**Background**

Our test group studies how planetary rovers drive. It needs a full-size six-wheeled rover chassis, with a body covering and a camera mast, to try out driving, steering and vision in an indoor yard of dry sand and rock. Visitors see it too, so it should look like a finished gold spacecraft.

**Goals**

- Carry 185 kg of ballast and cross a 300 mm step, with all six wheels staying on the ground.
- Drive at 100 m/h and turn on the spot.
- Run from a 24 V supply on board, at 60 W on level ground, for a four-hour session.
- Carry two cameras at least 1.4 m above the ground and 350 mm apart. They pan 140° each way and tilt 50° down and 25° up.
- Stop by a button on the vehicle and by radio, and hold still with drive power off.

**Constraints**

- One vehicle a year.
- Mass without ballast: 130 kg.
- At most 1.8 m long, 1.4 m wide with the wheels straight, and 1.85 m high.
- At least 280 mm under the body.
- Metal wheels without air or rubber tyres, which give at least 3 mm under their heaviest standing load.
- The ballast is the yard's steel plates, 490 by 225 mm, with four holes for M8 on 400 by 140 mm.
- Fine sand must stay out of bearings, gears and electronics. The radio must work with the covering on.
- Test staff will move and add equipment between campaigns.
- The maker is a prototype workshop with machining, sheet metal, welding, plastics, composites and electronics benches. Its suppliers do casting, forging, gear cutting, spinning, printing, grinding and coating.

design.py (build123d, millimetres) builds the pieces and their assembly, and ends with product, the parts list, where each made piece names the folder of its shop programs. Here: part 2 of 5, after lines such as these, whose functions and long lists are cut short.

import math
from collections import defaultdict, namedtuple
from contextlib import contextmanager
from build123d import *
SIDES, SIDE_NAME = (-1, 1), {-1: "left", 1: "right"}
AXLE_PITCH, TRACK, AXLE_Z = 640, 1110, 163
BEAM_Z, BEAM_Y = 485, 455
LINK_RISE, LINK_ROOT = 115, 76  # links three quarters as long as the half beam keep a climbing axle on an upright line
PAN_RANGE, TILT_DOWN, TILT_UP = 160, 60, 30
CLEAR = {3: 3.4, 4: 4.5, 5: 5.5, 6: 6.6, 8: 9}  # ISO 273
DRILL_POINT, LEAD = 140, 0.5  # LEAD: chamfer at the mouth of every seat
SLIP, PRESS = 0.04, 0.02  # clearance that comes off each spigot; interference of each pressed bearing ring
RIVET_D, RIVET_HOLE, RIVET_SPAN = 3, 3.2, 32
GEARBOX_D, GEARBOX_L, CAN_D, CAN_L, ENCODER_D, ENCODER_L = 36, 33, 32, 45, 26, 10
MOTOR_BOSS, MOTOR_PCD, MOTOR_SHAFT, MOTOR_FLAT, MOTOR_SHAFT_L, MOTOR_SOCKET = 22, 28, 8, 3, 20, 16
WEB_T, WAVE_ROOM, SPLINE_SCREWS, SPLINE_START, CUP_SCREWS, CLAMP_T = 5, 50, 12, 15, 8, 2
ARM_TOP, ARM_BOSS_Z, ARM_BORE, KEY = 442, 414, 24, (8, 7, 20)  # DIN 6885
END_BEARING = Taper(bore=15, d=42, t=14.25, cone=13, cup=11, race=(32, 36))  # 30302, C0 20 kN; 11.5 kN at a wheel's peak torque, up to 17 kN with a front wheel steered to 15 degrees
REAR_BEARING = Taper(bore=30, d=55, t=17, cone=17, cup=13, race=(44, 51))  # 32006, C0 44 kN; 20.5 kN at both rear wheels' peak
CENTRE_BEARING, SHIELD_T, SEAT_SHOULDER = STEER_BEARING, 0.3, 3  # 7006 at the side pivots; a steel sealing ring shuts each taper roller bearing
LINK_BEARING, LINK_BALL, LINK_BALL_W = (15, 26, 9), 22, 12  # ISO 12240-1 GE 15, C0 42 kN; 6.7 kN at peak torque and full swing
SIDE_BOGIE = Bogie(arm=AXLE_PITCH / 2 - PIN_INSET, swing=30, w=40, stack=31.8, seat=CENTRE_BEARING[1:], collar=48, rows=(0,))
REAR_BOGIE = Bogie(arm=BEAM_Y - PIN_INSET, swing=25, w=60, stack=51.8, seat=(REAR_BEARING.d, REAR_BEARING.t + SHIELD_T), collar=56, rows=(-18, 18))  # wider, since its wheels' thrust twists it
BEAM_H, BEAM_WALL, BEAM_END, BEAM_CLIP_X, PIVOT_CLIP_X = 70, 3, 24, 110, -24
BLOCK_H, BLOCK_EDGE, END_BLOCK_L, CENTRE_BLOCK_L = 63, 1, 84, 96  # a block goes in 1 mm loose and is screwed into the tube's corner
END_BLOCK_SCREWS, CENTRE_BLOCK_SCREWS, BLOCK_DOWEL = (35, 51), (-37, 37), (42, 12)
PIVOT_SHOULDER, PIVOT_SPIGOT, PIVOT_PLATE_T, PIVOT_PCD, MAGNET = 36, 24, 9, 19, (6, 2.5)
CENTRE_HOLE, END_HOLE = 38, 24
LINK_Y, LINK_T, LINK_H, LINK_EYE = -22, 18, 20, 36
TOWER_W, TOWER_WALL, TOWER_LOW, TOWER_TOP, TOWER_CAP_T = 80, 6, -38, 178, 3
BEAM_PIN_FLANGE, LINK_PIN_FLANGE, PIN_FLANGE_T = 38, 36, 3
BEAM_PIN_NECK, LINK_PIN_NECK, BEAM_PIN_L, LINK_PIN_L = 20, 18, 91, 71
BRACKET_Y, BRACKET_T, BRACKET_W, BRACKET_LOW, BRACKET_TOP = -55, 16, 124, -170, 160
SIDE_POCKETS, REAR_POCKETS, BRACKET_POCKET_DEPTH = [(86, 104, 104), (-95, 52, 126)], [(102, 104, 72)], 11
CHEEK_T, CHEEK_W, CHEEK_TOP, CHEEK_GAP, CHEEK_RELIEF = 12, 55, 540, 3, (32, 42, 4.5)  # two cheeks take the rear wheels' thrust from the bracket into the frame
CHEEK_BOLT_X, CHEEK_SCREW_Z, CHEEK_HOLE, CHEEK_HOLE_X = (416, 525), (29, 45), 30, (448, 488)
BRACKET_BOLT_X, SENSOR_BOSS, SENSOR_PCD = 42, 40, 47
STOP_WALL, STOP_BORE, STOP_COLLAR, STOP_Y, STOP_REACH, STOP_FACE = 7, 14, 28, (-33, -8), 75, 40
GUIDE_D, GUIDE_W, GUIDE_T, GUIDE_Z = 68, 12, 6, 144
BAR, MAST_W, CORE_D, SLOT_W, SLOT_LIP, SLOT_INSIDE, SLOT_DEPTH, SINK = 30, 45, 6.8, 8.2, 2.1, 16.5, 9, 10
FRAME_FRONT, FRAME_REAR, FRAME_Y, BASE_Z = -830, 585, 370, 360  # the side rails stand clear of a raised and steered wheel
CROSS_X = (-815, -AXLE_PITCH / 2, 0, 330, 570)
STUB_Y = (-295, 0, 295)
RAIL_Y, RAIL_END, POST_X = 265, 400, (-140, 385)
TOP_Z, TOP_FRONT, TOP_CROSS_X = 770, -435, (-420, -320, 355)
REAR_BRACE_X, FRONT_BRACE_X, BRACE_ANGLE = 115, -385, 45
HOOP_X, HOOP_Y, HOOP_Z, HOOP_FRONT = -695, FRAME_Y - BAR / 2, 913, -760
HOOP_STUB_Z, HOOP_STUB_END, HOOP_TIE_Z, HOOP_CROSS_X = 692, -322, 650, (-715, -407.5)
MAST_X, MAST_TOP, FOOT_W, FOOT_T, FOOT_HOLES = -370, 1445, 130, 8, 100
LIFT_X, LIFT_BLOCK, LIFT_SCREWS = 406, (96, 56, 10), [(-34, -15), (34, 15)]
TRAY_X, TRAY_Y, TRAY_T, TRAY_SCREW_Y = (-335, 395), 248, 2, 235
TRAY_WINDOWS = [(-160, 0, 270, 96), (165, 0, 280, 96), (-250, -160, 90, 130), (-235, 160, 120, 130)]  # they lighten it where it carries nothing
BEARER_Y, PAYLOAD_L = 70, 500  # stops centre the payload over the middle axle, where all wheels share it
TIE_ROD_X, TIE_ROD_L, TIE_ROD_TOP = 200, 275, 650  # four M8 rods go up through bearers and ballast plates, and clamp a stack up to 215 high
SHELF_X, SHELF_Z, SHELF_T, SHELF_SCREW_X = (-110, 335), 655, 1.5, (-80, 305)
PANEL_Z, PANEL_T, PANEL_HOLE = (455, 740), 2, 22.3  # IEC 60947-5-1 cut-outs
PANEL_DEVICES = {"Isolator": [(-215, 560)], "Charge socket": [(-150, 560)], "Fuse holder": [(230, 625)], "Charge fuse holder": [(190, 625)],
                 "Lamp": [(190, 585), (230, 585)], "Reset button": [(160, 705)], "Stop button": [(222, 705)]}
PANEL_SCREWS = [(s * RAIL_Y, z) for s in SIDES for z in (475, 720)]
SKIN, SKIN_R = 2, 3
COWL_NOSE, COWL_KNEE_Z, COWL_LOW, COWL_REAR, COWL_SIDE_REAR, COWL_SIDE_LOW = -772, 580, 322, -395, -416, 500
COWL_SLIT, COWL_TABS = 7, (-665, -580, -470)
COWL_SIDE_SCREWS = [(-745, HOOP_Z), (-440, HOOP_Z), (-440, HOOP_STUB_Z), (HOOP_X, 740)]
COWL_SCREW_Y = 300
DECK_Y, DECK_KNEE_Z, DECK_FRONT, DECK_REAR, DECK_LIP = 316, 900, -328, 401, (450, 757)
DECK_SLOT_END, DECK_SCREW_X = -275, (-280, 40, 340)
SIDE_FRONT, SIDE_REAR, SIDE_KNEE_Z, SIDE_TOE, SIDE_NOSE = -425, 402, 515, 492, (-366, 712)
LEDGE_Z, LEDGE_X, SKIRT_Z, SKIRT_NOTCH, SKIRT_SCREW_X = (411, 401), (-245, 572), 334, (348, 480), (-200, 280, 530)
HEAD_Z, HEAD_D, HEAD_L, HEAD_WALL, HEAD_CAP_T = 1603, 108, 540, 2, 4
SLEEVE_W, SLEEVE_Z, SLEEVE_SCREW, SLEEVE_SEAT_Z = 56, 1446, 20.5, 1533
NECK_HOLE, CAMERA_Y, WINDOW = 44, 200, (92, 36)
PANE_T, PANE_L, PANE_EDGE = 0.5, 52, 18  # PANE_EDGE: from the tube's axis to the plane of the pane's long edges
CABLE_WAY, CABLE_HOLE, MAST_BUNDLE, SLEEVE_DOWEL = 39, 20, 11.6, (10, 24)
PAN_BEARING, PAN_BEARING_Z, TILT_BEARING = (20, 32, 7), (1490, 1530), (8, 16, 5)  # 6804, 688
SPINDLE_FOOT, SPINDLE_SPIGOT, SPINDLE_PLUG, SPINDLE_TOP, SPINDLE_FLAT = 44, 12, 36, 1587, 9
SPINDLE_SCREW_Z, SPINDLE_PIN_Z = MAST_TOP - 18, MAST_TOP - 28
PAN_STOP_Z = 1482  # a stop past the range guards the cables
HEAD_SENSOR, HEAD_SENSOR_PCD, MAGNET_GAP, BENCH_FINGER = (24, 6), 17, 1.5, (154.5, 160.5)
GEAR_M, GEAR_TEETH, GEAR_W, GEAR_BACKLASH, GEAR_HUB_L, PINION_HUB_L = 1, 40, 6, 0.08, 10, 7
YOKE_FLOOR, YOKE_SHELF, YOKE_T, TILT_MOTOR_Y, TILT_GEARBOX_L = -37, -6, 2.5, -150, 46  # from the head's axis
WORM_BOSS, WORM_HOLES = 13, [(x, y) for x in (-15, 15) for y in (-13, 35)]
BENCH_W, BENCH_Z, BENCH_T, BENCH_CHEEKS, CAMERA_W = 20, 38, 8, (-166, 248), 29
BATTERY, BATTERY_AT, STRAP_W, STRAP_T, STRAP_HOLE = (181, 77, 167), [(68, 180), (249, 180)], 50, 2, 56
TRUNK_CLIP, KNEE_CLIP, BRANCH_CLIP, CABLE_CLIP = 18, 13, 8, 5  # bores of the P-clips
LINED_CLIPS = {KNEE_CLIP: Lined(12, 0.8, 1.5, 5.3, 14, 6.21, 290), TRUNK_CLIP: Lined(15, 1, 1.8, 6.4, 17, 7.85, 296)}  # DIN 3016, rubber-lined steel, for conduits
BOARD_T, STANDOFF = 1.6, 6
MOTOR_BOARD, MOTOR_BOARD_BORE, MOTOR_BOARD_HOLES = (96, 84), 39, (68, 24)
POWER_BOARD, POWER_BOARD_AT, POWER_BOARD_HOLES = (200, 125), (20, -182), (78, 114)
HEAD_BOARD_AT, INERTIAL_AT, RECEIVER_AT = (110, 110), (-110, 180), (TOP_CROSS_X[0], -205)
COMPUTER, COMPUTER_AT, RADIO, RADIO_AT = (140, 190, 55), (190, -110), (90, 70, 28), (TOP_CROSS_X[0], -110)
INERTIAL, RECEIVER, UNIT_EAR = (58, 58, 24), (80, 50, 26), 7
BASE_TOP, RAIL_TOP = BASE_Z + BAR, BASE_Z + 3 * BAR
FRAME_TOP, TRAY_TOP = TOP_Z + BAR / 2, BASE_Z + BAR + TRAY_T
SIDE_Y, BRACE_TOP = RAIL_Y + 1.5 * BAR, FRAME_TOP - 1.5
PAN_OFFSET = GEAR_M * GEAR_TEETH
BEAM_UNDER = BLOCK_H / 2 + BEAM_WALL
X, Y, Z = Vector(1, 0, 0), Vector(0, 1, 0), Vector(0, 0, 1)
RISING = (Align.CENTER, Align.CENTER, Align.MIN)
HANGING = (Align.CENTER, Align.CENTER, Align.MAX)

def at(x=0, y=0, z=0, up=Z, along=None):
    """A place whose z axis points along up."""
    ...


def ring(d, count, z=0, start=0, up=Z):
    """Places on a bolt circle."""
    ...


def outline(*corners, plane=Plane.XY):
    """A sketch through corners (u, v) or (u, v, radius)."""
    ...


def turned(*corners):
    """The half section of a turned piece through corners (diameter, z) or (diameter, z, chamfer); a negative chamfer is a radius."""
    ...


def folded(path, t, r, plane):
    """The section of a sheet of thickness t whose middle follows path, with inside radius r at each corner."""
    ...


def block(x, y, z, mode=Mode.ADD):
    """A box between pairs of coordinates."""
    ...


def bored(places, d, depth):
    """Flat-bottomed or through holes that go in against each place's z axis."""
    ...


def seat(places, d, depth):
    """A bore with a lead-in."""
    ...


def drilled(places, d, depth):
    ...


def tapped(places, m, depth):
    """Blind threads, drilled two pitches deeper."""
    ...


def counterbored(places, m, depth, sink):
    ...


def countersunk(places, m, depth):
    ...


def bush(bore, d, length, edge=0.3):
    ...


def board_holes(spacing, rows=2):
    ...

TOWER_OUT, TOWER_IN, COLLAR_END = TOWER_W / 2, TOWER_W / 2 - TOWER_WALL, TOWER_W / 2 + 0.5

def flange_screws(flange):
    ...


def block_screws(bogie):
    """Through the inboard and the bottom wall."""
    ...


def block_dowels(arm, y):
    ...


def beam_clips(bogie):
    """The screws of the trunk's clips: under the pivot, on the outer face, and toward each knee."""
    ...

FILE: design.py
def beam(bogie):
    (at_pivot, on_face, at_knees), w = beam_clips(bogie), bogie.w
    with BuildPart() as piece:
        with BuildSketch(Plane.YZ):
            with Locations((0, BEAM_H / 2 - BEAM_UNDER)):
                RectangleRounded(w, BEAM_H, 2)
                Rectangle(w - 2 * BEAM_WALL, BEAM_H - 2 * BEAM_WALL, mode=Mode.SUBTRACT)
        extrude(amount=bogie.arm + BEAM_END, both=True)
        bored([at(0, w / 2, 0, Y)], CENTRE_HOLE, w)
        bored([at(s * bogie.arm, w / 2, 0, Y) for s in SIDES], END_HOLE, w)
        bored(block_screws(bogie), CLEAR[6], BEAM_WALL)
        bored(block_dowels(bogie.arm, -w / 2), 6, BEAM_WALL)
        bored([at(s * SENSOR_PCD / 2, w / 2, 0, Y) for s in SIDES], 3, BEAM_WALL)
        bored([at_pivot], CLEAR[6], BEAM_WALL)
        bored([on_face], 4, BEAM_WALL)
        bored(at_knees, 5, BEAM_WALL)
    return piece.part


def make_side_beam():
    return beam(SIDE_BOGIE)


def make_rear_beam():
    return beam(REAR_BOGIE)


def pivot_block(bogie, start, length, seats, screws, ups, clip=None):
    """z points inboard. seats: diameter and depth of the two bearings' seats; ups: the ways along y that may point up."""
    (d, depth), face, back = seats, bogie.w / 2 - BEAM_WALL, -bogie.stack / 2
    with BuildPart() as piece:
        block((start, start + length), (-BLOCK_H / 2, BLOCK_H / 2), (back, face))
        chamfer(piece.edges().filter_by(Axis.Z), 2)
        chamfer(piece.edges().filter_by(Plane.XY), BLOCK_EDGE)
        seat([at(z=face)], d - PRESS, depth + face + back)
        seat([at(z=back, up=-Z)], d - PRESS, depth)
        bored([at(z=-back)], d - 2 * SEAT_SHOULDER, bogie.stack)
        tapped([at(x, 0, face) for x in screws] + [at(x, -s * BLOCK_H / 2, z, Y * -s) for x in screws for s in ups for z in bogie.rows], 6, 15)
        drilled([at(BLOCK_DOWEL[0], s * BLOCK_DOWEL[1], face) for s in ups], 6, 12)
        if clip:
            tapped([at(up=-Y).inverse() * clip * Pos(0, 0, -BEAM_WALL)], 6, 8.5)
    return piece.part


def end_block(bogie):
    return pivot_block(bogie, -BEAM_END, END_BLOCK_L, (END_BEARING.d, END_BEARING.t + SHIELD_T), END_BLOCK_SCREWS, SIDES)


def centre_block(bogie):
    return pivot_block(bogie, -CENTRE_BLOCK_L / 2, CENTRE_BLOCK_L, bogie.seat, CENTRE_BLOCK_SCREWS, [1], beam_clips(bogie)[0])


def make_end_block():
    return end_block(SIDE_BOGIE)


def make_rear_end_block():
    return end_block(REAR_BOGIE)


def make_centre_block():
    return centre_block(SIDE_BOGIE)


def make_rear_centre_block():
    return centre_block(REAR_BOGIE)


def link(bogie):
    """A spherical bearing in the middle of each eye leaves it only push and pull."""
    length = bogie.arm - LINK_ROOT
    eyes = [at(x, 0, LINK_T / 2) for x in (0, length)]
    with BuildPart() as piece:
        with BuildSketch() as plan:
            Rectangle(length, LINK_H, align=(Align.MIN, Align.CENTER))
            with Locations((0, 0), (length, 0)):
                Circle(LINK_EYE / 2)
            fillet(plan.vertices().filter_by(lambda v: abs(abs(v.Y) - LINK_H / 2) < 0.01), 10)
        extrude(amount=LINK_T / 2, both=True)
        seat(eyes, LINK_BEARING[1] - PRESS, (LINK_T + LINK_BEARING[2]) / 2)
        bored(eyes, LINK_BALL + 1, LINK_T)
    return piece.part


def make_side_link():
    return link(SIDE_BOGIE)


def make_rear_link():
    return link(REAR_BOGIE)


def flanged_pin(flange, neck, shoulder, d, length, steps=(), screw=0):
    """z = 0 is the tower's inboard face; the pin runs to -z. steps: the outline between tip and bearing seat; screw: the thread in its tip."""
    with BuildPart() as pin:
        revolve(turned((0, -length), (d - 0.02, -length, 0.8), *steps, (d - 0.02, -shoulder), (neck - 0.02, -shoulder, LEAD), (neck - 0.02, 0), (flange, 0), (flange, PIN_FLANGE_T, LEAD), (0, PIN_FLANGE_T)), Axis.Z)
        bored([at(x, 0, PIN_FLANGE_T) for x in flange_screws(flange)], CLEAR[4], PIN_FLANGE_T)
        if screw:
            tapped([at(z=-length, up=-Z)], screw, 9)
    return pin.part


def beam_pin(bogie):
    d, end = END_BEARING.bore - 0.02, 1 - TOWER_OUT - COLLAR_END
    relief = [(d, end), (13.4, end), (13.4, end + 2.5), (d, end + 2.5)]  # behind the M15 x 1
    return flanged_pin(BEAM_PIN_FLANGE, BEAM_PIN_NECK, TOWER_OUT - bogie.stack / 2, END_BEARING.bore, BEAM_PIN_L, relief)


def make_beam_pin():
    return beam_pin(SIDE_BOGIE)


def make_rear_beam_pin():
    return beam_pin(REAR_BOGIE)


def make_link_pin():
    return flanged_pin(LINK_PIN_FLANGE, LINK_PIN_NECK, TOWER_OUT + LINK_Y - LINK_BALL_W / 2, LINK_BEARING[0], LINK_PIN_L, screw=4)


def beam_collar(bogie):
    """It goes in through the tower's outer wall, carries the pin there, and passes the nut's clamp to the bearings."""
    return bush(END_BEARING.bore, BEAM_PIN_NECK - 0.02, COLLAR_END - bogie.stack / 2)


def make_beam_collar():
    return beam_collar(SIDE_BOGIE)


def make_rear_beam_collar():
    return beam_collar(REAR_BOGIE)


def cone_gap(bogie, size):
    """The spacer between the inner rings of a taper roller pair; its last hundredths are faced to suit, for a light preload."""
    return bogie.stack - 2 * (SHIELD_T + size.cone)


def make_beam_spacer():
    return bush(END_BEARING.bore + 0.2, BEAM_PIN_NECK, cone_gap(SIDE_BOGIE, END_BEARING))


def make_rear_beam_spacer():
    return bush(END_BEARING.bore + 0.2, BEAM_PIN_NECK, cone_gap(REAR_BOGIE, END_BEARING))


def make_rear_pivot_spacer():
    return bush(REAR_BEARING.bore + 0.1, PIVOT_SHOULDER, cone_gap(REAR_BOGIE, REAR_BEARING))


LINK_SCREW_SINK = 4.4


def make_link_spacer():
    """A cap that goes in through the tower's outer wall, whose face is z = 0, and is screwed to the link pin."""
    d, mouth, floor = LINK_PIN_NECK - 0.02, LINK_Y + LINK_BALL_W / 2 - TOWER_OUT, LINK_PIN_L + 1 - TOWER_W
    with BuildPart() as spacer:
        revolve(turned((LINK_BEARING[0] + 0.1, mouth), (d, mouth, 0.3), (d, 0, 0.3), (0, 0), (0, floor), (LINK_BEARING[0] + 0.1, floor)), Axis.Z)
        counterbored([at()], 4, -floor, LINK_SCREW_SINK)
    return spacer.part


BRACKET_FACE, SPIGOT_END = BRACKET_Y + BRACKET_T, BRACKET_Y + 4


def centre_pin(bogie):
    """z = 0 is the beam's middle plane. It ends short of the outer bearing's face, so that the plate clamps the pair."""
    d, w, spigot, neck = CENTRE_BEARING[0] - 0.02, bogie.stack / 2, PIVOT_SPIGOT - 0.02, -bogie.w / 2 - 1
    with BuildPart() as pin:
        revolve(turned((0, BRACKET_Y - 29), (20, BRACKET_Y - 29, 1.2), (20, SPIGOT_END - 3), (17.7, SPIGOT_END - 3), (17.7, SPIGOT_END), (spigot, SPIGOT_END, LEAD), (spigot, BRACKET_FACE), (bogie.collar, BRACKET_FACE, LEAD),
                       (bogie.collar, neck, 3), (PIVOT_SHOULDER, neck), (PIVOT_SHOULDER, -w), (d, -w), (d, w - 0.5, LEAD), (0, w - 0.5)), Axis.Z)
        tapped(ring(PIVOT_PCD, 4, w - 0.5, 45), 5, 8)
    return pin.part


def make_centre_pin():
    return centre_pin(SIDE_BOGIE)


def make_rear_centre_pin():
    return centre_pin(REAR_BOGIE)


def make_pivot_plate():
    with BuildPart() as plate:
        revolve(turned((0, 0), (PIVOT_SHOULDER, 0, 0.3), (PIVOT_SHOULDER, PIVOT_PLATE_T, LEAD), (0, PIVOT_PLATE_T)), Axis.Z)
        bored([at(z=PIVOT_PLATE_T)], MAGNET[0] + 0.1, MAGNET[1])  # the angle sensor's magnet lies well clear of the steel pin
        countersunk(ring(PIVOT_PCD, 4, PIVOT_PLATE_T, 45), 5, PIVOT_PLATE_T)
    return plate.part


STUD_ROOT = [(0, BRACKET_Y - 19), (12, BRACKET_Y - 19, 1.2), (12, SPIGOT_END - 3), (9.7, SPIGOT_END - 3), (9.7, SPIGOT_END), (STOP_BORE - 0.02, SPIGOT_END, LEAD), (STOP_BORE - 0.02, BRACKET_FACE),
             (STOP_COLLAR, BRACKET_FACE, LEAD), (STOP_COLLAR, STOP_Y[0], LEAD)]  # thread, spigot and collar of link studs and stop studs


def make_link_stud():
    d, low, high = LINK_BEARING[0] - 0.02, LINK_Y - LINK_BALL_W / 2, LINK_Y + LINK_BALL_W / 2
    with BuildPart() as stud:
        revolve(turned(*STUD_ROOT, (LINK_PIN_NECK, STOP_Y[0]), (LINK_PIN_NECK, low), (d, low), (d, high - 1.5, 0.3), (7.8, high - 1.5), (7.8, high + 1.5), (10, high + 1.5), (10, high + 15, 1.2), (0, high + 15)), Axis.Z)
    return stud.part


def under_beam(swing, reach, depth=0):
    """A place on or below the beam's underside at the end of its swing."""
    point = Vector(reach, -BEAM_UNDER - depth).rotate(Axis.Z, -swing)
    return point.X, point.Y


def stop_places(swing):
    x, y = under_beam(swing, STOP_REACH, STOP_WALL + STOP_BORE / 2)
    return [(s * round(x, 1), round(y, 1)) for s in SIDES]


LINK_STUDS = [(s * LINK_ROOT, LINK_RISE) for s in SIDES]
BRACKET_BOLTS = [(x, BASE_Z + z - BEAM_Z) for x in (-BRACKET_BOLT_X, BRACKET_BOLT_X) for z in (-BAR / 2, BAR / 2)]
GUIDE_SCREWS = [Rot(0, 0, s * 60) * at(0, (GUIDE_W - GUIDE_D) / 2, GUIDE_T) for s in SIDES]
BRACKET_CLIP = at(LINED_CLIPS[TRUNK_CLIP].screw, BRACKET_TOP - 11, 0, -Z)
CHEEK_SCREWS = [at(side * (BAR + CHEEK_T) / 2, s * z, BRACKET_T) for side in SIDES for s in SIDES for z in CHEEK_SCREW_Z]


def bracket(bogie, pockets):
    """y is up; the face on the frame lies on z = 0."""
    flank = [(BRACKET_W / 2, BRACKET_LOW, 2), (BRACKET_W / 2, -20, 40), (LINK_ROOT + 2, LINK_RISE - 34, 12), (LINK_ROOT + 18, LINK_RISE - 14, 16), (LINK_ROOT + 18, LINK_RISE + 16, 16), (24, BRACKET_TOP, 12)]
    with BuildPart() as piece:
        extrude(outline(*flank, *[(-x, *rest) for x, *rest in flank[::-1]]), BRACKET_T)
        with BuildSketch():
            for y, w, h in pockets:
                with Locations((0, y)):
                    RectangleRounded(w, h, 8)
        extrude(amount=BRACKET_POCKET_DEPTH, mode=Mode.SUBTRACT)
        seat([at(z=BRACKET_T)], PIVOT_SPIGOT, BRACKET_T)
        seat([at(x, y, BRACKET_T) for x, y in LINK_STUDS + stop_places(bogie.swing)], STOP_BORE, BRACKET_T)
        bored([at(x, y, BRACKET_T) for x, y in BRACKET_BOLTS], 8, BRACKET_T)
        tapped([BRACKET_CLIP], 6, 11.5)
        if bogie is REAR_BOGIE:
            bored(CHEEK_SCREWS, CLEAR[6], BRACKET_T)
        else:
            bored([Pos(0, GUIDE_Z, BRACKET_T) * p for p in GUIDE_SCREWS], 4, BRACKET_T + GUIDE_T)
    return piece.part


def make_side_bracket():
    return bracket(SIDE_BOGIE, SIDE_POCKETS)


def make_rear_bracket():
    return bracket(REAR_BOGIE, REAR_POCKETS)


def cheek_relief(side):
    """Room for the centre pin's nut and washer."""
    with BuildSketch(Plane((FRAME_REAR - CHEEK_BOLT_X[1], BEAM_Z - BASE_Z, side * CHEEK_T / 2), X, Z * side)) as relief:
        RectangleRounded(2 * CHEEK_RELIEF[0], CHEEK_RELIEF[1], 6)
    return relief.sketch


def cheek(side):
    """x = 0 is its rear pair of bolts, y = 0 the stub's middle. It reaches over the rear member to the bracket's back."""
    front, back, top = CHEEK_BOLT_X[0] - CHEEK_BOLT_X[1] - 12, FRAME_REAR - CHEEK_BOLT_X[1], CHEEK_TOP - BASE_Z
    notch, breast = back - BAR - CHEEK_GAP, back - CHEEK_W
    with BuildPart() as piece:
        extrude(outline((front, -BAR, 4), (notch, -BAR, 4), (notch, BAR + CHEEK_GAP, 7), (back, BAR + CHEEK_GAP), (back, top), (notch, top, 4), (breast, top - 40, 20),
                        (breast, 2 * BAR, 20), (breast - BAR, BAR, 20), (front, BAR, 4)), CHEEK_T / 2, both=True)
        extrude(cheek_relief(side), -CHEEK_RELIEF[2], mode=Mode.SUBTRACT)
        bored([at(x - CHEEK_BOLT_X[1], y, CHEEK_T / 2) for x in CHEEK_BOLT_X for y in ROWS], CLEAR[8], CHEEK_T)
        bored([at(x - CHEEK_BOLT_X[1], 0, CHEEK_T / 2) for x in CHEEK_HOLE_X], CHEEK_HOLE, CHEEK_T)
        tapped([at(back, BEAM_Z - BASE_Z + s * z, 0, X) for s in SIDES for z in CHEEK_SCREW_Z], 6, 16)
    return piece.part


def make_left_cheek():
    return cheek(-1)


def make_right_cheek():
    return cheek(1)


def make_cable_guide():
    """A rubbing strip that keeps the trunk's loop off the bracket."""
    with BuildPart() as guide:
        with BuildSketch():
            with BuildLine(mode=Mode.PRIVATE):
                middle = CenterArc((0, 0), (GUIDE_D - GUIDE_W) / 2, 180, 180)
            SlotArc(middle, GUIDE_W)
        extrude(amount=GUIDE_T, dir=Z)
        bored(GUIDE_SCREWS, CLEAR[4], GUIDE_T)
    return guide.part


def bogie_stop(swing):
    """It sits on both studs; the beam lands flat on one of its slopes."""
    near, far = (under_beam(swing, STOP_REACH + s * STOP_FACE / 2) for s in SIDES)
    studs, t = stop_places(swing), STOP_Y[1] - STOP_Y[0] - 0.2
    flank = [near, far, (far[0], studs[0][1] - STOP_COLLAR / 2, 4)]
    with BuildPart() as stop:
        extrude(outline(*flank, *[(-x, *rest) for x, *rest in flank[::-1]]), t)
        seat([at(x, y, t) for x, y in studs], STOP_BORE, t)
    return stop.part


def make_bogie_stop():
    return bogie_stop(SIDE_BOGIE.swing)


def make_rear_bogie_stop():
    return bogie_stop(REAR_BOGIE.swing)


def make_stop_stud():
    nose, (collar, groove) = STOP_BORE - 0.1, STOP_Y
    with BuildPart() as stud:
        revolve(turned(*STUD_ROOT, (nose, collar), (nose, groove), (13.4, groove), (13.4, groove + 1.1), (nose, groove + 1.1), (nose, groove + 3.5, LEAD), (0, groove + 3.5)), Axis.Z)  # DIN 471 groove
    return stud.part


# ---------------------------------------------------------------- frame

def profile_section(w, h):
    """Slot 8 profile: 30 x 30 (0.85 kg a metre), 30 x 60 (1.5 kg a metre) or 45 x 45."""
    cells = [0] if w == h else [-w / 2, w / 2]
    half = [(SLOT_W / 2, 1), (SLOT_W / 2, -SLOT_LIP), (SLOT_INSIDE / 2, -SLOT_LIP), (SLOT_INSIDE / 2, -5.5), (4.75, -SLOT_DEPTH)]
    groove = outline(*half, *[(-x, y) for x, y in half[::-1]])
    quarter = [(13.4, 5.2), (8.8, 5.2), (4.8, 9.2)]
    upper = quarter + [(-x, y) for x, y in quarter[::-1]]
    hollow = outline(*upper, *[(-x, -y) for x, y in upper])
    with BuildSketch() as section:
        RectangleRounded(w, h, 2)
        with Locations(*[Rot(0, 0, a) * Pos(0, h / 2) for a in (0, 180)], *[Pos(0, y) * Rot(0, 0, a) * Pos(0, w / 2) for y in cells for a in (90, 270)]):
            add(groove, mode=Mode.SUBTRACT)
        with Locations(*[(0, y) for y in cells]):
            Circle(CORE_D / 2, mode=Mode.SUBTRACT)
        if w != h:
            add(hollow, mode=Mode.SUBTRACT)
        corner = (w - SLOT_INSIDE) / 2
        with GridLocations(w - corner, h - corner, 2, 2):
            Rectangle(corner - 2.75, corner - 2.75, mode=Mode.SUBTRACT)
    return section.sketch


def bar(w, h, start, end, m8=(), m6=(), ends=(), mitres=()):
    """A length of profile along z. m8, m6: sunk screw holes across it, as (side of the head, z, offset along that side); ends: which ends have their cores tapped M8."""
    with BuildPart() as piece:
        extrude(Pos(0, 0, start - w * bool(mitres)) * profile_section(w, h), end - start + 2 * w * bool(mitres))
        for plane in mitres:
            split(bisect_by=plane, keep=Keep.BOTTOM)
        for m, holes in ((8, m8), (6, m6)):
            if holes:
                counterbored([at(side.X * w / 2, side.Y * h / 2 + offset, z, side) for side, z, offset in holes], m, h, SINK)
        if ends:
            bored([at(0, y, z, Z if z == end else -Z) for z in ends for y in ([0] if w == h else [-w / 2, w / 2])], 8, 23)
    return piece.part


ROWS = (-BAR / 2, BAR / 2)
SPAN = FRAME_Y - BAR


def make_side_rail():
    bolts = [(X, x, y) for x in CROSS_X for y in ROWS] + [(-X, s * BRACKET_BOLT_X - AXLE_PITCH / 2, y) for s in SIDES for y in ROWS]
    return bar(BAR, 2 * BAR, FRAME_FRONT, FRAME_REAR, m8=bolts + [(Y * s, HOOP_X, 0) for s in SIDES])  # sunk from both edges, so that one rail suits either side


def make_bracket_spacer():
    section = bar(BAR, 2 * BAR, -BRACKET_W / 2, BRACKET_W / 2)
    with BuildPart() as spacer:
        add(section)
        bored([at(BAR / 2, y, s * BRACKET_BOLT_X, X) for s in SIDES for y in ROWS], CLEAR[8], BAR)
    return spacer.part


def make_cross_member():
    return bar(BAR, 2 * BAR, -SPAN, SPAN, m6=[(-Y, s * RAIL_Y, 0) for s in SIDES], ends=(-SPAN, SPAN))


def make_stub_member():
    return bar(BAR, 2 * BAR, -SPAN, SPAN, m8=[(-X, z, y) for z in STUB_Y for y in ROWS], m6=[(-Y, s * RAIL_Y, 0) for s in SIDES], ends=(-SPAN, SPAN))


def make_rear_member():
    return bar(BAR, 2 * BAR, -SPAN, SPAN, m8=[(X, z, y) for z in STUB_Y for y in ROWS] + [(-X, s * BRACKET_BOLT_X, y) for s in SIDES for y in ROWS], ends=(-SPAN, SPAN))


def make_rear_stub():
    ends = (CROSS_X[3] + BAR / 2, CROSS_X[4] - BAR / 2)
    return bar(BAR, 2 * BAR, *ends, ends=ends)


def make_centre_stub():
    section = make_rear_stub()
    with BuildPart() as stub:
        add(section)
        bored([at(BAR / 2, y, x, X) for x in CHEEK_BOLT_X for y in ROWS], CLEAR[8], BAR)
    return stub.part


def make_payload_rail():
    return bar(BAR, 2 * BAR, FRAME_FRONT, RAIL_END, m8=[(-Y, x, 0) for x in POST_X])


def make_payload_bearer():
    section = bar(BAR, BAR, CROSS_X[1] - BAR / 2, CROSS_X[3] + BAR / 2, m6=[(Y, x, 0) for x in CROSS_X[1:4]])
    with BuildPart() as bearer:
        add(section)
        bored([at(0, BAR / 2, s * TIE_ROD_X, Y) for s in SIDES], CLEAR[8], BAR)
    return bearer.part


def make_post():
    ends = (0, TOP_Z - BAR / 2 - RAIL_TOP)
    return bar(BAR, BAR, *ends, ends=ends)


def top_rail(side):
    return bar(BAR, BAR, TOP_FRONT, RAIL_END, m8=[(Y, x, 0) for x in POST_X] + [(X * side, x, 0) for x in TOP_CROSS_X])


def make_left_top_rail():
    return top_rail(-1)


def make_right_top_rail():
    return top_rail(1)


def make_top_member():
    ends = (BAR / 2 - RAIL_Y, RAIL_Y - BAR / 2)
    return bar(BAR, BAR, *ends, ends=ends)


def down_brace(z):
    """How far along a brace the height z lies, from its screw in the top rail."""
    return (TOP_Z - z) / math.sin(math.radians(BRACE_ANGLE))


def rear_brace(side):
    level = Z.rotate(Axis.X, BRACE_ANGLE)
    start, end = down_brace(BRACE_TOP), down_brace(BASE_TOP)
    return bar(BAR, BAR, start, end, m6=[(X * side, z, 0) for z in (0, down_brace(TOP_Z - POST_X[1] + REAR_BRACE_X))], mitres=[Plane((0, 0, start), z_dir=-level), Plane((0, 0, end), z_dir=level)])


def make_left_rear_brace():
    return rear_brace(-1)


def make_right_rear_brace():
    return rear_brace(1)


def make_front_brace():
    foot = down_brace(RAIL_TOP - BAR / 2)
    return bar(BAR, BAR, -BAR / 2, foot + BAR / 2, m6=[(X, 0, 0), (X, foot, 0)])


def hoop_post(side):
    top = HOOP_Z - BAR / 2
    return bar(BAR, BAR, BASE_TOP, top, m8=[(-X, HOOP_STUB_Z, 0), (Y * side, HOOP_TIE_Z, 0)], ends=(BASE_TOP, top))


def make_left_hoop_post():
    return hoop_post(-1)


def make_right_hoop_post():
    return hoop_post(1)


def hoop_rail(side):
    return bar(BAR, BAR, HOOP_FRONT, HOOP_CROSS_X[1] + BAR / 2, m8=[(Y, HOOP_X, 0)] + [(X * side, x, 0) for x in HOOP_CROSS_X])


def make_left_hoop_rail():
    return hoop_rail(-1)


def make_right_hoop_rail():
    return hoop_rail(1)


def make_hoop_member():
    ends = (BAR / 2 - HOOP_Y, HOOP_Y - BAR / 2)
    return bar(BAR, BAR, *ends, ends=ends)


def make_hoop_stub():
    return bar(BAR, BAR, HOOP_X + BAR / 2, HOOP_STUB_END, ends=(HOOP_X + BAR / 2,))


MAST_L = MAST_TOP - TOP_Z + BAR / 2


def make_mast():
    section = bar(MAST_W, MAST_W, 0, MAST_L, ends=(0,))
    with BuildPart() as mast:
        add(section)
        drilled([at(z=MAST_L)], SPINDLE_SPIGOT, SPINDLE_PLUG + 2)
        bored([at(SLOT_DEPTH - MAST_W / 2, 0, MAST_L - MAST_TOP + SPINDLE_SCREW_Z, -X)], CLEAR[4], 10)
        bored([at(0, MAST_W / 2, MAST_L - MAST_TOP + SPINDLE_PIN_Z, Y)], 4, MAST_W)
    return mast.part


def make_mast_foot():
    with BuildPart() as foot:
        with BuildSketch():
            RectangleRounded(FOOT_W, FOOT_W, 8)
            Circle(CLEAR[8] / 2, mode=Mode.SUBTRACT)
            with GridLocations(FOOT_HOLES, FOOT_HOLES, 2, 2):
                Circle(CLEAR[6] / 2, mode=Mode.SUBTRACT)
        extrude(amount=FOOT_T)
    return foot.part


def make_lifting_block():
    with BuildPart() as piece:
        with BuildSketch():
            RectangleRounded(*LIFT_BLOCK[:2], 4)
        extrude(amount=LIFT_BLOCK[2])
        counterbored([at(x, y, LIFT_BLOCK[2]) for x, y in LIFT_SCREWS], 6, LIFT_BLOCK[2], 4)
        bored([at(z=LIFT_BLOCK[2])], 10, LIFT_BLOCK[2])  # M10 for a carrying handle
    return piece.part


def ears(size, centre):
    """The two screw holes of a flanged case."""
    return [(centre[0], centre[1] + s * (size[1] / 2 + UNIT_EAR)) for s in SIDES]


def shifted(points, by):
    return [(x + by[0], y + by[1]) for x, y in points]


TRAY_SCREWS = [(x, s * TRAY_SCREW_Y) for x in (CROSS_X[1], CROSS_X[3]) for s in SIDES]
BEARER_SCREWS = [(x, s * BEARER_Y) for x in CROSS_X[1:4] for s in SIDES]
TIE_RODS = board_holes((2 * TIE_ROD_X, 2 * BEARER_Y))
STRAP_SCREWS = [(x, y + s * STRAP_HOLE) for x, y in BATTERY_AT for s in SIDES]
BATTERY_ENDS = [at(x + s * BATTERY[0] / 2, y, along=X * -s) for s, (x, y) in zip(SIDES, BATTERY_AT)]
HEAD_BOARD_SEAT = at(*HEAD_BOARD_AT, along=Y)


def make_tray():
    with BuildPart() as tray:
        block(TRAY_X, (-TRAY_Y, TRAY_Y), (-TRAY_T, 0))
        fillet(tray.edges().filter_by(Axis.Z), 5)
        with BuildSketch():
            for x, y, length, width in TRAY_WINDOWS:
                with Locations((x, y)):
                    RectangleRounded(length, width, 15)
        extrude(amount=-TRAY_T, mode=Mode.SUBTRACT)
        bored([at(*p) for p in TRAY_SCREWS], CLEAR[4], TRAY_T)
        bored([at(*p) for p in STRAP_SCREWS] + [p * at(-GUSSET_HOLES[0]) for p in BATTERY_ENDS], CLEAR[5], TRAY_T)
        bored([at(*p) for p in ears(INERTIAL, INERTIAL_AT)], CLEAR[5], TRAY_T)
        bored([at(*p) for p in BEARER_SCREWS], CLEAR[6], TRAY_T)
        bored([at(*p) for p in TIE_RODS], CLEAR[8], TRAY_T)
        bored([at(*p) for p in shifted(board_holes(POWER_BOARD_HOLES, 3), POWER_BOARD_AT)], CLEAR[3], TRAY_T)
    return tray.part


SHELF_PATH = [(s * (RAIL_Y - BAR / 2 - SHELF_T / 2), z) for s, z in ((-1, TOP_Z + 12 - SHELF_Z), (-1, -SHELF_T / 2), (1, -SHELF_T / 2), (1, TOP_Z + 12 - SHELF_Z))]


def make_shelf():
    with BuildPart() as shelf:
        extrude(folded(SHELF_PATH, SHELF_T, SHELF_T, Plane.YZ.offset(SHELF_X[0])), SHELF_X[1] - SHELF_X[0])
        bored([at(x, RAIL_Y, TOP_Z - SHELF_Z, Y) for x in SHELF_SCREW_X], CLEAR[4], 2 * RAIL_Y)
        bored([at(*p) for p in ears(COMPUTER, COMPUTER_AT)], CLEAR[5], SHELF_T)
        bored([HEAD_BOARD_SEAT * at(*p) for p in board_holes(MOTOR_BOARD_HOLES)], CLEAR[3], SHELF_T)
    return shelf.part


def make_control_panel():
    """x runs along the vehicle's y, y is the height."""
    with BuildPart() as panel:
        block((-RAIL_Y - BAR / 2 + 1, RAIL_Y + BAR / 2 - 1), PANEL_Z, (0, PANEL_T))
        fillet(panel.edges().filter_by(Axis.Z), 4)
        bored([at(*p, PANEL_T) for p in PANEL_SCREWS], CLEAR[4], PANEL_T)
        bored([at(*p, PANEL_T) for places in PANEL_DEVICES.values() for p in places], PANEL_HOLE, PANEL_T)
    return panel.part


STRAP_HALF = [(STRAP_HOLE + 9, STRAP_T / 2), (BATTERY[1] / 2 + 0.2 + STRAP_T / 2, STRAP_T / 2), (BATTERY[1] / 2 + 0.2 + STRAP_T / 2, BATTERY[2] + STRAP_T / 2)]
STRAP_PATH = STRAP_HALF + [(-y, z) for y, z in STRAP_HALF[::-1]]


def make_battery_strap():
    with BuildPart() as strap:
        extrude(folded(STRAP_PATH, STRAP_T, STRAP_T, Plane.YZ), STRAP_W / 2, both=True)
        bored([at(0, s * STRAP_HOLE, STRAP_T) for s in SIDES], CLEAR[5], STRAP_T)
    return strap.part


# ---------------------------------------------------------------- shell

ROOF_Z = HOOP_Z + BAR / 2
COWL_PATH = [(COWL_REAR, ROOF_Z + SKIN / 2), (COWL_NOSE, ROOF_Z + SKIN / 2), (FRAME_FRONT - SKIN / 2, COWL_KNEE_Z), (FRAME_FRONT - SKIN / 2, COWL_LOW)]
DECK_Z, UPSTAND_X = FRAME_TOP + 1.5 * SKIN, HOOP_CROSS_X[1] + BAR / 2 + SKIN
DECK_PATH = [(UPSTAND_X, ROOF_Z - 3), (UPSTAND_X, DECK_KNEE_Z), (DECK_FRONT, DECK_Z), (DECK_REAR, DECK_Z), DECK_LIP]
SIDE_PATH = [(RAIL_Y - 12, FRAME_TOP + SKIN / 2), (SIDE_Y + SKIN, FRAME_TOP + SKIN / 2), (SIDE_Y + SKIN, LEDGE_Z[0]), (FRAME_Y + SKIN / 2, LEDGE_Z[1]), (FRAME_Y + SKIN / 2, SKIRT_Z)]


def make_cowl():
    with BuildPart() as cowl:
        extrude(folded(COWL_PATH, SKIN, SKIN_R, Plane.XZ), HOOP_Y + BAR / 2 + SKIN, both=True)
        block((COWL_REAR - 42, COWL_REAR), (-16, 16), (ROOF_Z, ROOF_Z + SKIN), Mode.SUBTRACT)  # for the mast's gusset
        bored([at(x, s * COWL_SCREW_Y, ROOF_Z + SKIN) for x in HOOP_CROSS_X for s in SIDES], CLEAR[4], SKIN)
        bored([at(FRAME_FRONT - SKIN, s * COWL_SCREW_Y, BASE_Z + BAR / 2, -X) for s in SIDES], CLEAR[4], SKIN)
    return cowl.part


def make_cowl_side():
    """y is the height."""
    top, gap = ROOF_Z - COWL_SLIT, 1.2
    tabs = [p for x in COWL_TABS for p in ((x - 18, top), (x - 18, ROOF_Z - 0.5), (x + 18, ROOF_Z - 0.5), (x + 18, top))]
    with BuildPart() as side:
        extrude(outline((COWL_NOSE, top, 2), *tabs, (COWL_SIDE_REAR, top, 2), (COWL_SIDE_REAR, COWL_SIDE_LOW, 2), (FRAME_FRONT + 40, COWL_SIDE_LOW, 2), (FRAME_FRONT + 12, COWL_KNEE_Z), (FRAME_FRONT - SKIN / 2 + gap, COWL_KNEE_Z, 2)), SKIN / 2, both=True)
        bored([at(*p, SKIN / 2) for p in COWL_SIDE_SCREWS], CLEAR[4], SKIN)
    return side.part

def make_deck():
    with BuildPart() as deck:
        extrude(folded(DECK_PATH, SKIN, SKIN_R, Plane.XZ), DECK_Y, both=True)
        block((COWL_REAR, DECK_SLOT_END), (-MAST_W / 2 - 4, MAST_W / 2 + 4), (TOP_Z, ROOF_Z), Mode.SUBTRACT)  # for the mast and its cable
        bored([at(x, s * RAIL_Y, DECK_Z + SKIN / 2) for x in DECK_SCREW_X for s in SIDES], CLEAR[4], SKIN)
    return deck.part


def side_path(side):
    return [(side * y, z) for y, z in SIDE_PATH]


def side_panel(side):
    toe, eave = LEDGE_Z[0] + 12, FRAME_TOP - 8
    elevation = [(SIDE_NOSE[0] + 14, FRAME_TOP + 5), (SIDE_REAR, FRAME_TOP + 5), (SIDE_REAR, SIDE_KNEE_Z), (SIDE_TOE, toe), (LEDGE_X[1], toe), (LEDGE_X[1], SKIRT_Z),
                 (SKIRT_NOTCH[1], SKIRT_Z), (SKIRT_NOTCH[1], BASE_TOP + 1), (SKIRT_NOTCH[0], BASE_TOP + 1), (SKIRT_NOTCH[0], SKIRT_Z), (LEDGE_X[0], SKIRT_Z),
                 (LEDGE_X[0], COWL_SIDE_LOW), (SIDE_FRONT, COWL_SIDE_LOW), (SIDE_FRONT, SIDE_NOSE[1]), (SIDE_NOSE[0], eave), (SIDE_NOSE[0] + 14, eave)]
    with BuildPart() as panel:
        extrude(folded(side_path(side), SKIN, SKIN_R, Plane.YZ), LEDGE_X[1] + 1, both=True)
        extrude(outline(*elevation, plane=Plane.XZ), FRAME_Y + 5, both=True, mode=Mode.INTERSECT)
        inboard = outline((0, BASE_TOP), (side * (SIDE_Y + 4.5), BASE_TOP), (side * (SIDE_Y + 10), toe), (0, toe), plane=Plane.YZ.offset(SIDE_TOE))
        extrude(inboard, LEDGE_X[1] - SIDE_TOE, mode=Mode.SUBTRACT)  # only ledge and skirt run on to the rear
        block((DECK_REAR - 6, SIDE_REAR), (0, side * FRAME_Y), (eave - 4, FRAME_TOP + 5), Mode.SUBTRACT)  # under the deck's lip
        bored([at(x, side * RAIL_Y, FRAME_TOP + SKIN) for x in DECK_SCREW_X], CLEAR[4], SKIN)
        bored([at(x, side * (FRAME_Y + SKIN), BASE_Z - BAR / 2, Y * side) for x in SKIRT_SCREW_X], CLEAR[4], SKIN)
    return panel.part


def make_left_panel():
    return side_panel(-1)


def make_right_panel():
    return side_panel(1)


# ---------------------------------------------------------------- head; z = 0 is the tube's axis

SLEEVE_SCREWS = [(x, y) for x in (-SLEEVE_SCREW, SLEEVE_SCREW) for y in (-SLEEVE_SCREW, SLEEVE_SCREW)]
TUBE_END, HEAD_BORE = HEAD_L / 2 - HEAD_CAP_T, HEAD_D - 2 * HEAD_WALL
WINDOW_WAY = (-X).rotate(Axis.Y, (TILT_UP - TILT_DOWN) / 2)
CAP_SCREW_INSET = 5
PAN_STOP = at(SLEEVE_W / 2, 0, PAN_STOP_Z - HEAD_Z, X)
SLEEVE_DOWELS, DOWEL_FOOT = [(s * SLEEVE_DOWEL[0], s * SLEEVE_DOWEL[1]) for s in SIDES], -62  # they set the pan gears' centres
SENSOR_WALL_Y, SENSOR_LEAD_ANGLE = BENCH_FINGER[1] + MAGNET_GAP + HEAD_SENSOR[1], 40
SENSOR_SEATS = [Rot(0, 0, -35) * at(z=YOKE_SHELF - YOKE_T, up=-Z), at(0, SENSOR_WALL_Y, 0, -Y) * Rot(0, 0, -SENSOR_LEAD_ANGLE)]  # pan, tilt
SENSOR_SCREWS = ring(HEAD_SENSOR_PCD, 2, -YOKE_T, 90, -Z)


def camera_windows():
    with BuildSketch(Plane((0, 0, 0), Y, WINDOW_WAY)) as windows:
        with GridLocations(2 * CAMERA_Y, 0, 2, 1):
            RectangleRounded(WINDOW[1], WINDOW[0], 10)
    return windows.sketch


def make_head_tube():
    with BuildPart() as tube:
        with BuildSketch(Plane.XZ):
            Circle(HEAD_D / 2)
            Circle(HEAD_BORE / 2, mode=Mode.SUBTRACT)
        extrude(amount=TUBE_END, both=True)
        extrude(camera_windows(), HEAD_D, mode=Mode.SUBTRACT)
        bored([at()], NECK_HOLE, HEAD_D)
        bored([at(CABLE_WAY)], CABLE_HOLE, HEAD_D)
        bored([at(*p) for p in SLEEVE_SCREWS + SLEEVE_DOWELS], CLEAR[4], HEAD_D)
        bored([at(0, s * (TUBE_END - CAP_SCREW_INSET), 0, way) for s in SIDES for way in (-Z, -X)], CLEAR[3], HEAD_D)
    return tube.part


def make_camera_pane():
    """x looks out through the window's middle, z runs along the tube. Bent cold, it springs against the bore."""
    r = HEAD_BORE / 2
    with BuildPart() as pane:
        with BuildSketch():
            Circle(r)
            Circle(r - PANE_T, mode=Mode.SUBTRACT)
            with Locations((PANE_EDGE, 0)):
                Rectangle(r, 2 * r, align=(Align.MIN, Align.CENTER), mode=Mode.INTERSECT)
        extrude(amount=PANE_L / 2, both=True)
    return pane.part


def make_head_cap():
    """z = 0 is the tube's end."""
    with BuildPart() as cap:
        revolve(turned((0, -4), (TILT_BEARING[1] - 3, -4), (TILT_BEARING[1] - 3, -5), (TILT_BEARING[1] - PRESS / 2, -5), (TILT_BEARING[1] - PRESS / 2, -10, LEAD), (HEAD_BORE - 0.3, -10, 1), (HEAD_BORE - 0.3, 0), (HEAD_D, 0), (HEAD_D, HEAD_CAP_T, -2),
                       (HEAD_D - 10, HEAD_CAP_T), (HEAD_D - 16, 1), (0, 1)), Axis.Z)
        tapped([at(HEAD_BORE / 2, 0, -CAP_SCREW_INSET, X), at(0, HEAD_BORE / 2, -CAP_SCREW_INSET, Y)], 3, 8)
    return cap.part


def make_head_sleeve():
    low, (lower, upper), d = SLEEVE_Z - HEAD_Z, (z - HEAD_Z for z in PAN_BEARING_Z), PAN_BEARING[1] - PRESS
    with BuildPart() as sleeve:
        with BuildSketch(Plane.XY.offset(low)):
            RectangleRounded(SLEEVE_W, SLEEVE_W, 4)
        extrude(amount=-low - HEAD_D / 2 + 6)
        Cylinder(HEAD_D / 2, HEAD_L, rotation=(90, 0, 0), mode=Mode.SUBTRACT)
        bored([at(z=low, up=-Z)], SPINDLE_FOOT + 2, lower - low - 2)
        seat([at(z=lower - 2, up=-Z)], d, PAN_BEARING[2] + 2)
        bored([at()], d, -upper)
        bored([at()], PAN_BEARING[1] - 4, -low)
        bored([at(*p, low, -Z) for p in SLEEVE_SCREWS], 8.5, SLEEVE_SEAT_Z - SLEEVE_Z)
        bored([at(*p) for p in SLEEVE_SCREWS], CLEAR[4], -low)
        drilled([at(*p) for p in SLEEVE_DOWELS], 4, -DOWEL_FOOT)
        bored([PAN_STOP], 5, 10)
    return sleeve.part


def spindle_flat():
    """For the gear's set screw."""
    with BuildSketch(Plane.YZ.offset(SPINDLE_FLAT)) as flat:
        with Locations((0, SPINDLE_TOP - GEAR_W - GEAR_HUB_L / 2 - HEAD_Z)):
            SlotOverall(PAN_BEARING[0], GEAR_HUB_L - 2)
    return flat.sketch


def make_pan_spindle():
    foot, top, d = MAST_TOP - HEAD_Z, SPINDLE_TOP - HEAD_Z, PAN_BEARING[0] - 0.02
    shoulder, groove = PAN_BEARING_Z[0] - HEAD_Z, PAN_BEARING_Z[1] + PAN_BEARING[2] - HEAD_Z
    with BuildPart() as spindle:
        revolve(turned((0, foot - SPINDLE_PLUG), (SPINDLE_SPIGOT - 0.02, foot - SPINDLE_PLUG, 1), (SPINDLE_SPIGOT - 0.02, foot), (SPINDLE_FOOT, foot, LEAD), (SPINDLE_FOOT, foot + 6, LEAD), (23.5, foot + 6), (23.5, shoulder), (d, shoulder),
                       (d, groove), (19, groove), (19, groove + 1.3), (d, groove + 1.3), (d, top, LEAD), (0, top)), Axis.Z)  # DIN 471 groove
        bored([at(z=top)], MAGNET[0] + 0.1, MAGNET[1])
        extrude(spindle_flat(), d, mode=Mode.SUBTRACT)
        bored([at(-d, 0, SPINDLE_SCREW_Z - HEAD_Z, -X), at(0, d, SPINDLE_PIN_Z - HEAD_Z, Y)], 4, 2 * d)
        bored([at(-d, 0, PAN_STOP_Z - HEAD_Z, -X)], 6, d)
    return spindle.part


def gear_outline():
    """Involute teeth, 20 degrees, the first on the x axis."""
    pitch, pressure = GEAR_M * GEAR_TEETH / 2, math.radians(20)
    base, root, tip = pitch * math.cos(pressure), pitch - 1.25 * GEAR_M, pitch + GEAR_M

    def flank(r, tooth, side):
        roll = math.acos(min(base / r, 1))
        half = (math.pi * GEAR_M / 2 - GEAR_BACKLASH) / (2 * pitch) + math.tan(pressure) - pressure - math.tan(roll) + roll
        return Vector(r, 0).rotate(Axis.Z, 360 * tooth / GEAR_TEETH + side * math.degrees(half))

    with BuildLine(mode=Mode.PRIVATE) as tooth:
        ThreePointArc(*[flank(r, 0, -1) for r in (root, pitch, tip)])
        Line(flank(tip, 0, -1), flank(tip, 0, 1))
        ThreePointArc(*[flank(r, 0, 1) for r in (tip, pitch, root)])
        Line(flank(root, 0, 1), flank(root, 1, -1))
    with BuildSketch() as teeth:
        make_face([edge.rotate(Axis.Z, 360 * k / GEAR_TEETH) for k in range(GEAR_TEETH) for edge in tooth.edges()])
    return teeth.sketch


def gear(hub_d, hub_l, bore):
    with BuildPart() as piece:
        extrude(gear_outline(), GEAR_W)
        Cylinder(hub_d / 2, GEAR_W + hub_l, align=RISING)
        seat([at(z=GEAR_W + hub_l)], bore, GEAR_W + hub_l)
        bored([at(hub_d / 2, 0, GEAR_W + hub_l / 2, X)], 4, hub_d / 2)
    return piece.part


def make_pan_gear():
    return gear(32, GEAR_HUB_L, PAN_BEARING[0])


def make_pan_pinion():
    return gear(18, PINION_HUB_L, MOTOR_SHAFT)


def make_head_yoke():
    r, room = HEAD_BORE / 2, (YOKE_FLOOR, YOKE_SHELF - YOKE_T)
    front, back, far, post = TILT_MOTOR_Y - WEB_T, PAN_OFFSET + 50, SENSOR_WALL_Y + YOKE_T, CABLE_WAY - MAST_BUNDLE / 2
    with BuildPart() as yoke:
        with BuildSketch(Plane.XZ.offset(-far)):
            Circle(r)
            with Locations((0, YOKE_FLOOR)):
                Rectangle(SLEEVE_W, r, align=(Align.CENTER, Align.MAX), mode=Mode.INTERSECT)
        extrude(amount=far - front)
        with BuildSketch(Plane.XZ.offset(-TILT_MOTOR_Y)):  # upright for the tilt motor
            Circle(21)
            Rectangle(42, -YOKE_FLOOR, align=(Align.CENTER, Align.MAX))
        extrude(amount=WEB_T)
        block((-4, 4), (TILT_MOTOR_Y, TILT_MOTOR_Y + 60), (YOKE_FLOOR, -GEARBOX_D / 2 - 1))
        block((-27, 23), (-28, back), (YOKE_FLOOR, YOKE_SHELF))  # gear case under the pan motor, open toward +x for the pinion
        block((-22.5, 19.5), (-23, back - 5), room, Mode.SUBTRACT)
        block((0, r), (-23, PAN_OFFSET + 23), room, Mode.SUBTRACT)
        block((post - 8, post), (-4, 4), (YOKE_FLOOR, YOKE_SHELF))  # the cables are tied to this post
        block((0, post), (-4, 4), (room[1], YOKE_SHELF))
        block((-14, 14), (SENSOR_WALL_Y, far), (YOKE_FLOOR, 13))  # upright for the tilt sensor, with its buttress
        block((-14, 14), (SENSOR_WALL_Y - 8, far), (YOKE_FLOOR, -15))
        bored([at(z=YOKE_FLOOR)], NECK_HOLE, r)
        bored([at(*p, YOKE_FLOOR) for p in SLEEVE_SCREWS], 3.1, r)
        drilled([at(*p, -r, -Z) for p in SLEEVE_DOWELS], 4, 12)
        bored([place * p for place in SENSOR_SEATS for p in SENSOR_SCREWS], CLEAR[3], YOKE_T)
        bored([at(0, PAN_OFFSET, YOKE_SHELF)], WORM_BOSS, 3)
        bored([at(x, y + PAN_OFFSET, YOKE_SHELF) for x, y in WORM_HOLES], CLEAR[4], 3)
        bored([at(x, y + PAN_OFFSET, YOKE_FLOOR) for x, y in WORM_HOLES], 8.2, r)  # for the key
        face = at(0, TILT_MOTOR_Y, 0, Y)
        bored([face], MOTOR_BOSS + 0.4, WEB_T)
        bored([face * p for p in ring(MOTOR_PCD, 4, 0, 45)], CLEAR[3], WEB_T)
    return yoke.part


def make_camera_bench():
    """x runs along the tube, y is up."""
    (near, far), pad, top = BENCH_CHEEKS, CAMERA_W / 2, BENCH_Z + BENCH_T
    under = [(-CAMERA_Y - pad, pad), (-CAMERA_Y + pad, pad), (-CAMERA_Y + pad, BENCH_Z, 6), (near - 6, BENCH_Z, 6), (near - 6, -11), (near + 6, -11), (near + 6, BENCH_Z, 6),
             (BENCH_FINGER[0], BENCH_Z, 6), (BENCH_FINGER[0], -6), (BENCH_FINGER[1], -6), (BENCH_FINGER[1], BENCH_Z, 6),
             (CAMERA_Y - pad, BENCH_Z, 6), (CAMERA_Y - pad, pad), (CAMERA_Y + pad, pad), (CAMERA_Y + pad, BENCH_Z, 6), (far - 6, BENCH_Z, 6), (far - 6, -11), (far + 6, -11)]
    with BuildPart() as bench:
        extrude(outline(*under, (far + 6, top, 4), (-CAMERA_Y - pad, top, 4)), BENCH_W / 2, both=True)
        bored([at(x + 6, 0, 0, X) for x in BENCH_CHEEKS], MOTOR_SHAFT, 12)
        drilled([at(BENCH_FINGER[1], 0, 0, X)], MAGNET[0] + 0.1, MAGNET[1])
        bored([at(near, -11, 0, -Y)], 5, 11)
        counterbored([at(s * CAMERA_Y + x, top, 0, Y) for s in SIDES for x in (-7, 7)], 3, top - pad, 15.5)
    return bench.part


# ---------------------------------------------------------------- boards

def node_board():
    with BuildPart() as board:
        with BuildSketch():
            RectangleRounded(*MOTOR_BOARD, 3)
            Circle(MOTOR_BOARD_BORE / 2, mode=Mode.SUBTRACT)
            with Locations(*board_holes(MOTOR_BOARD_HOLES)):
                Circle(1.6, mode=Mode.SUBTRACT)
        extrude(amount=BOARD_T)
    return board.part


def make_motor_board():
    return node_board()


def make_head_board():
    return node_board()


def make_power_board():
    with BuildPart() as board:
        with BuildSketch():
            RectangleRounded(*POWER_BOARD, 3)
            with Locations(*board_holes(POWER_BOARD_HOLES, 3)):
                Circle(1.6, mode=Mode.SUBTRACT)
        extrude(amount=BOARD_T)
    return board.part


# ---------------------------------------------------------------- bought parts

CAP_HEAD = {3: (5.5, 2.5), 4: (7, 3), 5: (8.5, 4), 6: (10, 5), 8: (13, 6)}
BUTTON_HEAD = {3: (5.7, 2), 4: (7.6, 2.5), 5: (9.5, 3), 6: (10.5, 4)}
LOCKNUT = {3: (5.5, 2.4, 4), 5: (8, 4.7, 6.2), 8: (13, 6.8, 9.2), 10: (16, 8.4, 11.4), 12: (18, 10.8, 14.4), 20: (30, 18, 24)}
WASHER = {10: (10.5, 20, 2), 12: (13, 24, 2.5), 20: (21, 37, 3)}


def hexagon(flats, z=0):
    with BuildSketch(Plane.XY.offset(z)) as sketch:
        RegularPolygon(flats / 2, 6, major_radius=False)
    return sketch.sketch


def make_cap_screw(m, length):
    d, key = CAP_HEAD[m]
    with BuildPart() as screw:
        Cylinder(d / 2, m, align=RISING)
        Cylinder(m / 2, length, align=HANGING)
        extrude(hexagon(key, m), -0.55 * m, mode=Mode.SUBTRACT)
    return screw.part


def make_button_screw(m, length):
    d, key = BUTTON_HEAD[m]
    with BuildPart() as screw:
        revolve(turned((0, -length), (m, -length), (m, 0), (d, 0), (d, 0.1 * m), (0.8 * d, 0.35 * m), (0.45 * d, 0.55 * m), (0, 0.55 * m)), Axis.Z)
        extrude(hexagon(key, 0.55 * m), -0.35 * m, mode=Mode.SUBTRACT)
    return screw.part


def make_sunk_screw(m, length):
    with BuildPart() as screw:
        revolve(turned((0, -length), (m, -length), (m, -0.62 * m), (2.24 * m, 0), (0, 0)), Axis.Z)
        extrude(hexagon(BUTTON_HEAD[m][1]), -0.44 * m, mode=Mode.SUBTRACT)
    return screw.part


def make_set_screw(m, length):
    with BuildPart() as screw:
        Cylinder(m / 2, length, align=HANGING)
        extrude(hexagon(m / 2), -0.35 * length, mode=Mode.SUBTRACT)
    return screw.part


def make_tapping_screw():
    with BuildPart() as screw:
        revolve(turned((0, -32), (0.8, -32), (3.9, -29), (3.9, 0), (7.4, 0), (7.4, 1.9), (4.9, 3.2), (0, 3.2)), Axis.Z)
    return screw.part


def make_locknut(m):
    flats, h, over = LOCKNUT[m]
    with BuildPart() as nut:
        extrude(hexagon(flats), h)
        with Locations((0, 0, h)):
            Cone(0.47 * flats, 0.4 * flats + 0.2, over - h, align=RISING)
        Hole(m / 2)
    return nut.part


def make_washer(m):
    return bush(*WASHER[m], 0.1)


def make_thin_nut(m, flats, h):
    with BuildPart() as nut:
        extrude(hexagon(flats), h)
        Hole(m / 2)
    return nut.part


def make_slotted_nut():
    with BuildPart() as nut:
        revolve(turned((END_BEARING.bore, 0), (24, 0, 1), (24, 6), (21, 6), (21, 8.6, 1), (END_BEARING.bore, 8.6)), Axis.Z)
        with PolarLocations(12, 4, 45):
            Box(3, 4, 6, align=RISING, mode=Mode.SUBTRACT)
    return nut.part


def make_tie_rod():
    with BuildPart() as rod:
        Cylinder(4, TIE_ROD_L, align=HANGING)
        chamfer(rod.edges().filter_by(GeomType.CIRCLE), 0.6)
    return rod.part


LARGE_WASHER = (8.4, 24, 2)  # ISO 7093


def make_large_washer():
    return bush(*LARGE_WASHER, 0.1)


def make_hammer_nut(m):
    """It drops into a slot that runs along x and locks with a quarter turn."""
    half = [(0, -4.2), (6.2, -4.2), (8, -2.4), (8, 0), (3.9, 0), (3.9, 1.6), (0, 1.6)]
    with BuildPart() as nut:
        for s in SIDES:
            section = outline(*[(s * y, z) for y, z in half], plane=Plane.YZ)
            extrude(section, 3.9, dir=X * -s)
            revolve(section, Axis((0, 0, 0), -Z), 90)
        Box(7.8, 16, 16, mode=Mode.INTERSECT)
        Hole(m / 2)
    return nut.part


def make_dowel(d, length):
    with BuildPart() as pin:
        Cylinder(d / 2, length, align=RISING)
        chamfer(pin.edges().filter_by(GeomType.CIRCLE), 0.6)
    return pin.part


def make_rivet(grip):
    with BuildPart() as rivet:
        revolve(turned((0, -grip - 1.5), (2.8, -grip - 1.5), (5.2, -grip), (RIVET_D, -grip), (RIVET_D, 0), (5.2, 0), (2.8, 1.5), (0, 1.5)), Axis.Z)
    return rivet.part


def make_key():
    with BuildPart() as key:
        with BuildSketch():
            SlotOverall(KEY[2], KEY[0])
        extrude(amount=KEY[1])
    return key.part


def make_circlip(groove, width, t, gap):
    with BuildPart() as clip:
        with BuildSketch():
            with Locations((0, 0.2 * width)):
                Circle(groove / 2 + 0.8 * width)
            Circle(groove / 2, mode=Mode.SUBTRACT)
            Rectangle(gap, groove, align=(Align.CENTER, Align.MAX), mode=Mode.SUBTRACT)
        extrude(amount=t)
    return clip.part


def raceway(bore, outside, width, play=0):
    """The inner ring's rim with its groove."""
    d, deep, half = bore + 0.32 * (outside - bore) + play, 0.1 * (outside - bore), 0.22 * width
    return [(d, width / 2 - half), (d - deep, width / 2 - half + deep / 2), (d - deep, width / 2 + half - deep / 2), (d, width / 2 + half)]


def make_inner_ring(bore, outside, width):
    groove = raceway(bore, outside, width)
    with BuildPart() as race:
        revolve(turned((bore, 0, 0.3), (groove[0][0], 0), *groove, (groove[0][0], width), (bore, width, 0.3)), Axis.Z)
    return race.part


def make_outer_ring(bore, outside, width):
    """With the balls and seals."""
    balls, rim = raceway(bore, outside, width, 0.2), bore + 0.7 * (outside - bore)
    with BuildPart() as race:
        revolve(turned((balls[0][0], 0.3), (rim, 0.3), (rim, 0), (outside, 0, 0.3), (outside, width, 0.3), (rim, width), (rim, width - 0.3), (balls[0][0], width - 0.3), *balls[::-1]), Axis.Z)
    return race.part


def make_taper_cup(size):
    """z = 0 is its back, which lies on the housing's shoulder."""
    with BuildPart() as race:
        revolve(turned((size.race[0], 0), (size.d, 0, 0.6), (size.d, size.cup, 0.3), (size.race[1], size.cup)), Axis.Z)
    return race.part


def make_taper_cone(size):
    """With the rollers and cage."""
    (small, large), front, rib = size.race, size.t - size.cone, size.bore + 13
    with BuildPart() as race:
        revolve(turned((size.bore, front, 0.3), (size.bore + 8, front), (small - 0.1 + (large - small) / 5, size.cup / 5), (large - 0.1, size.cup), (rib, size.t - 1.5), (rib, size.t), (size.bore, size.t, 0.6)), Axis.Z)
    return race.part
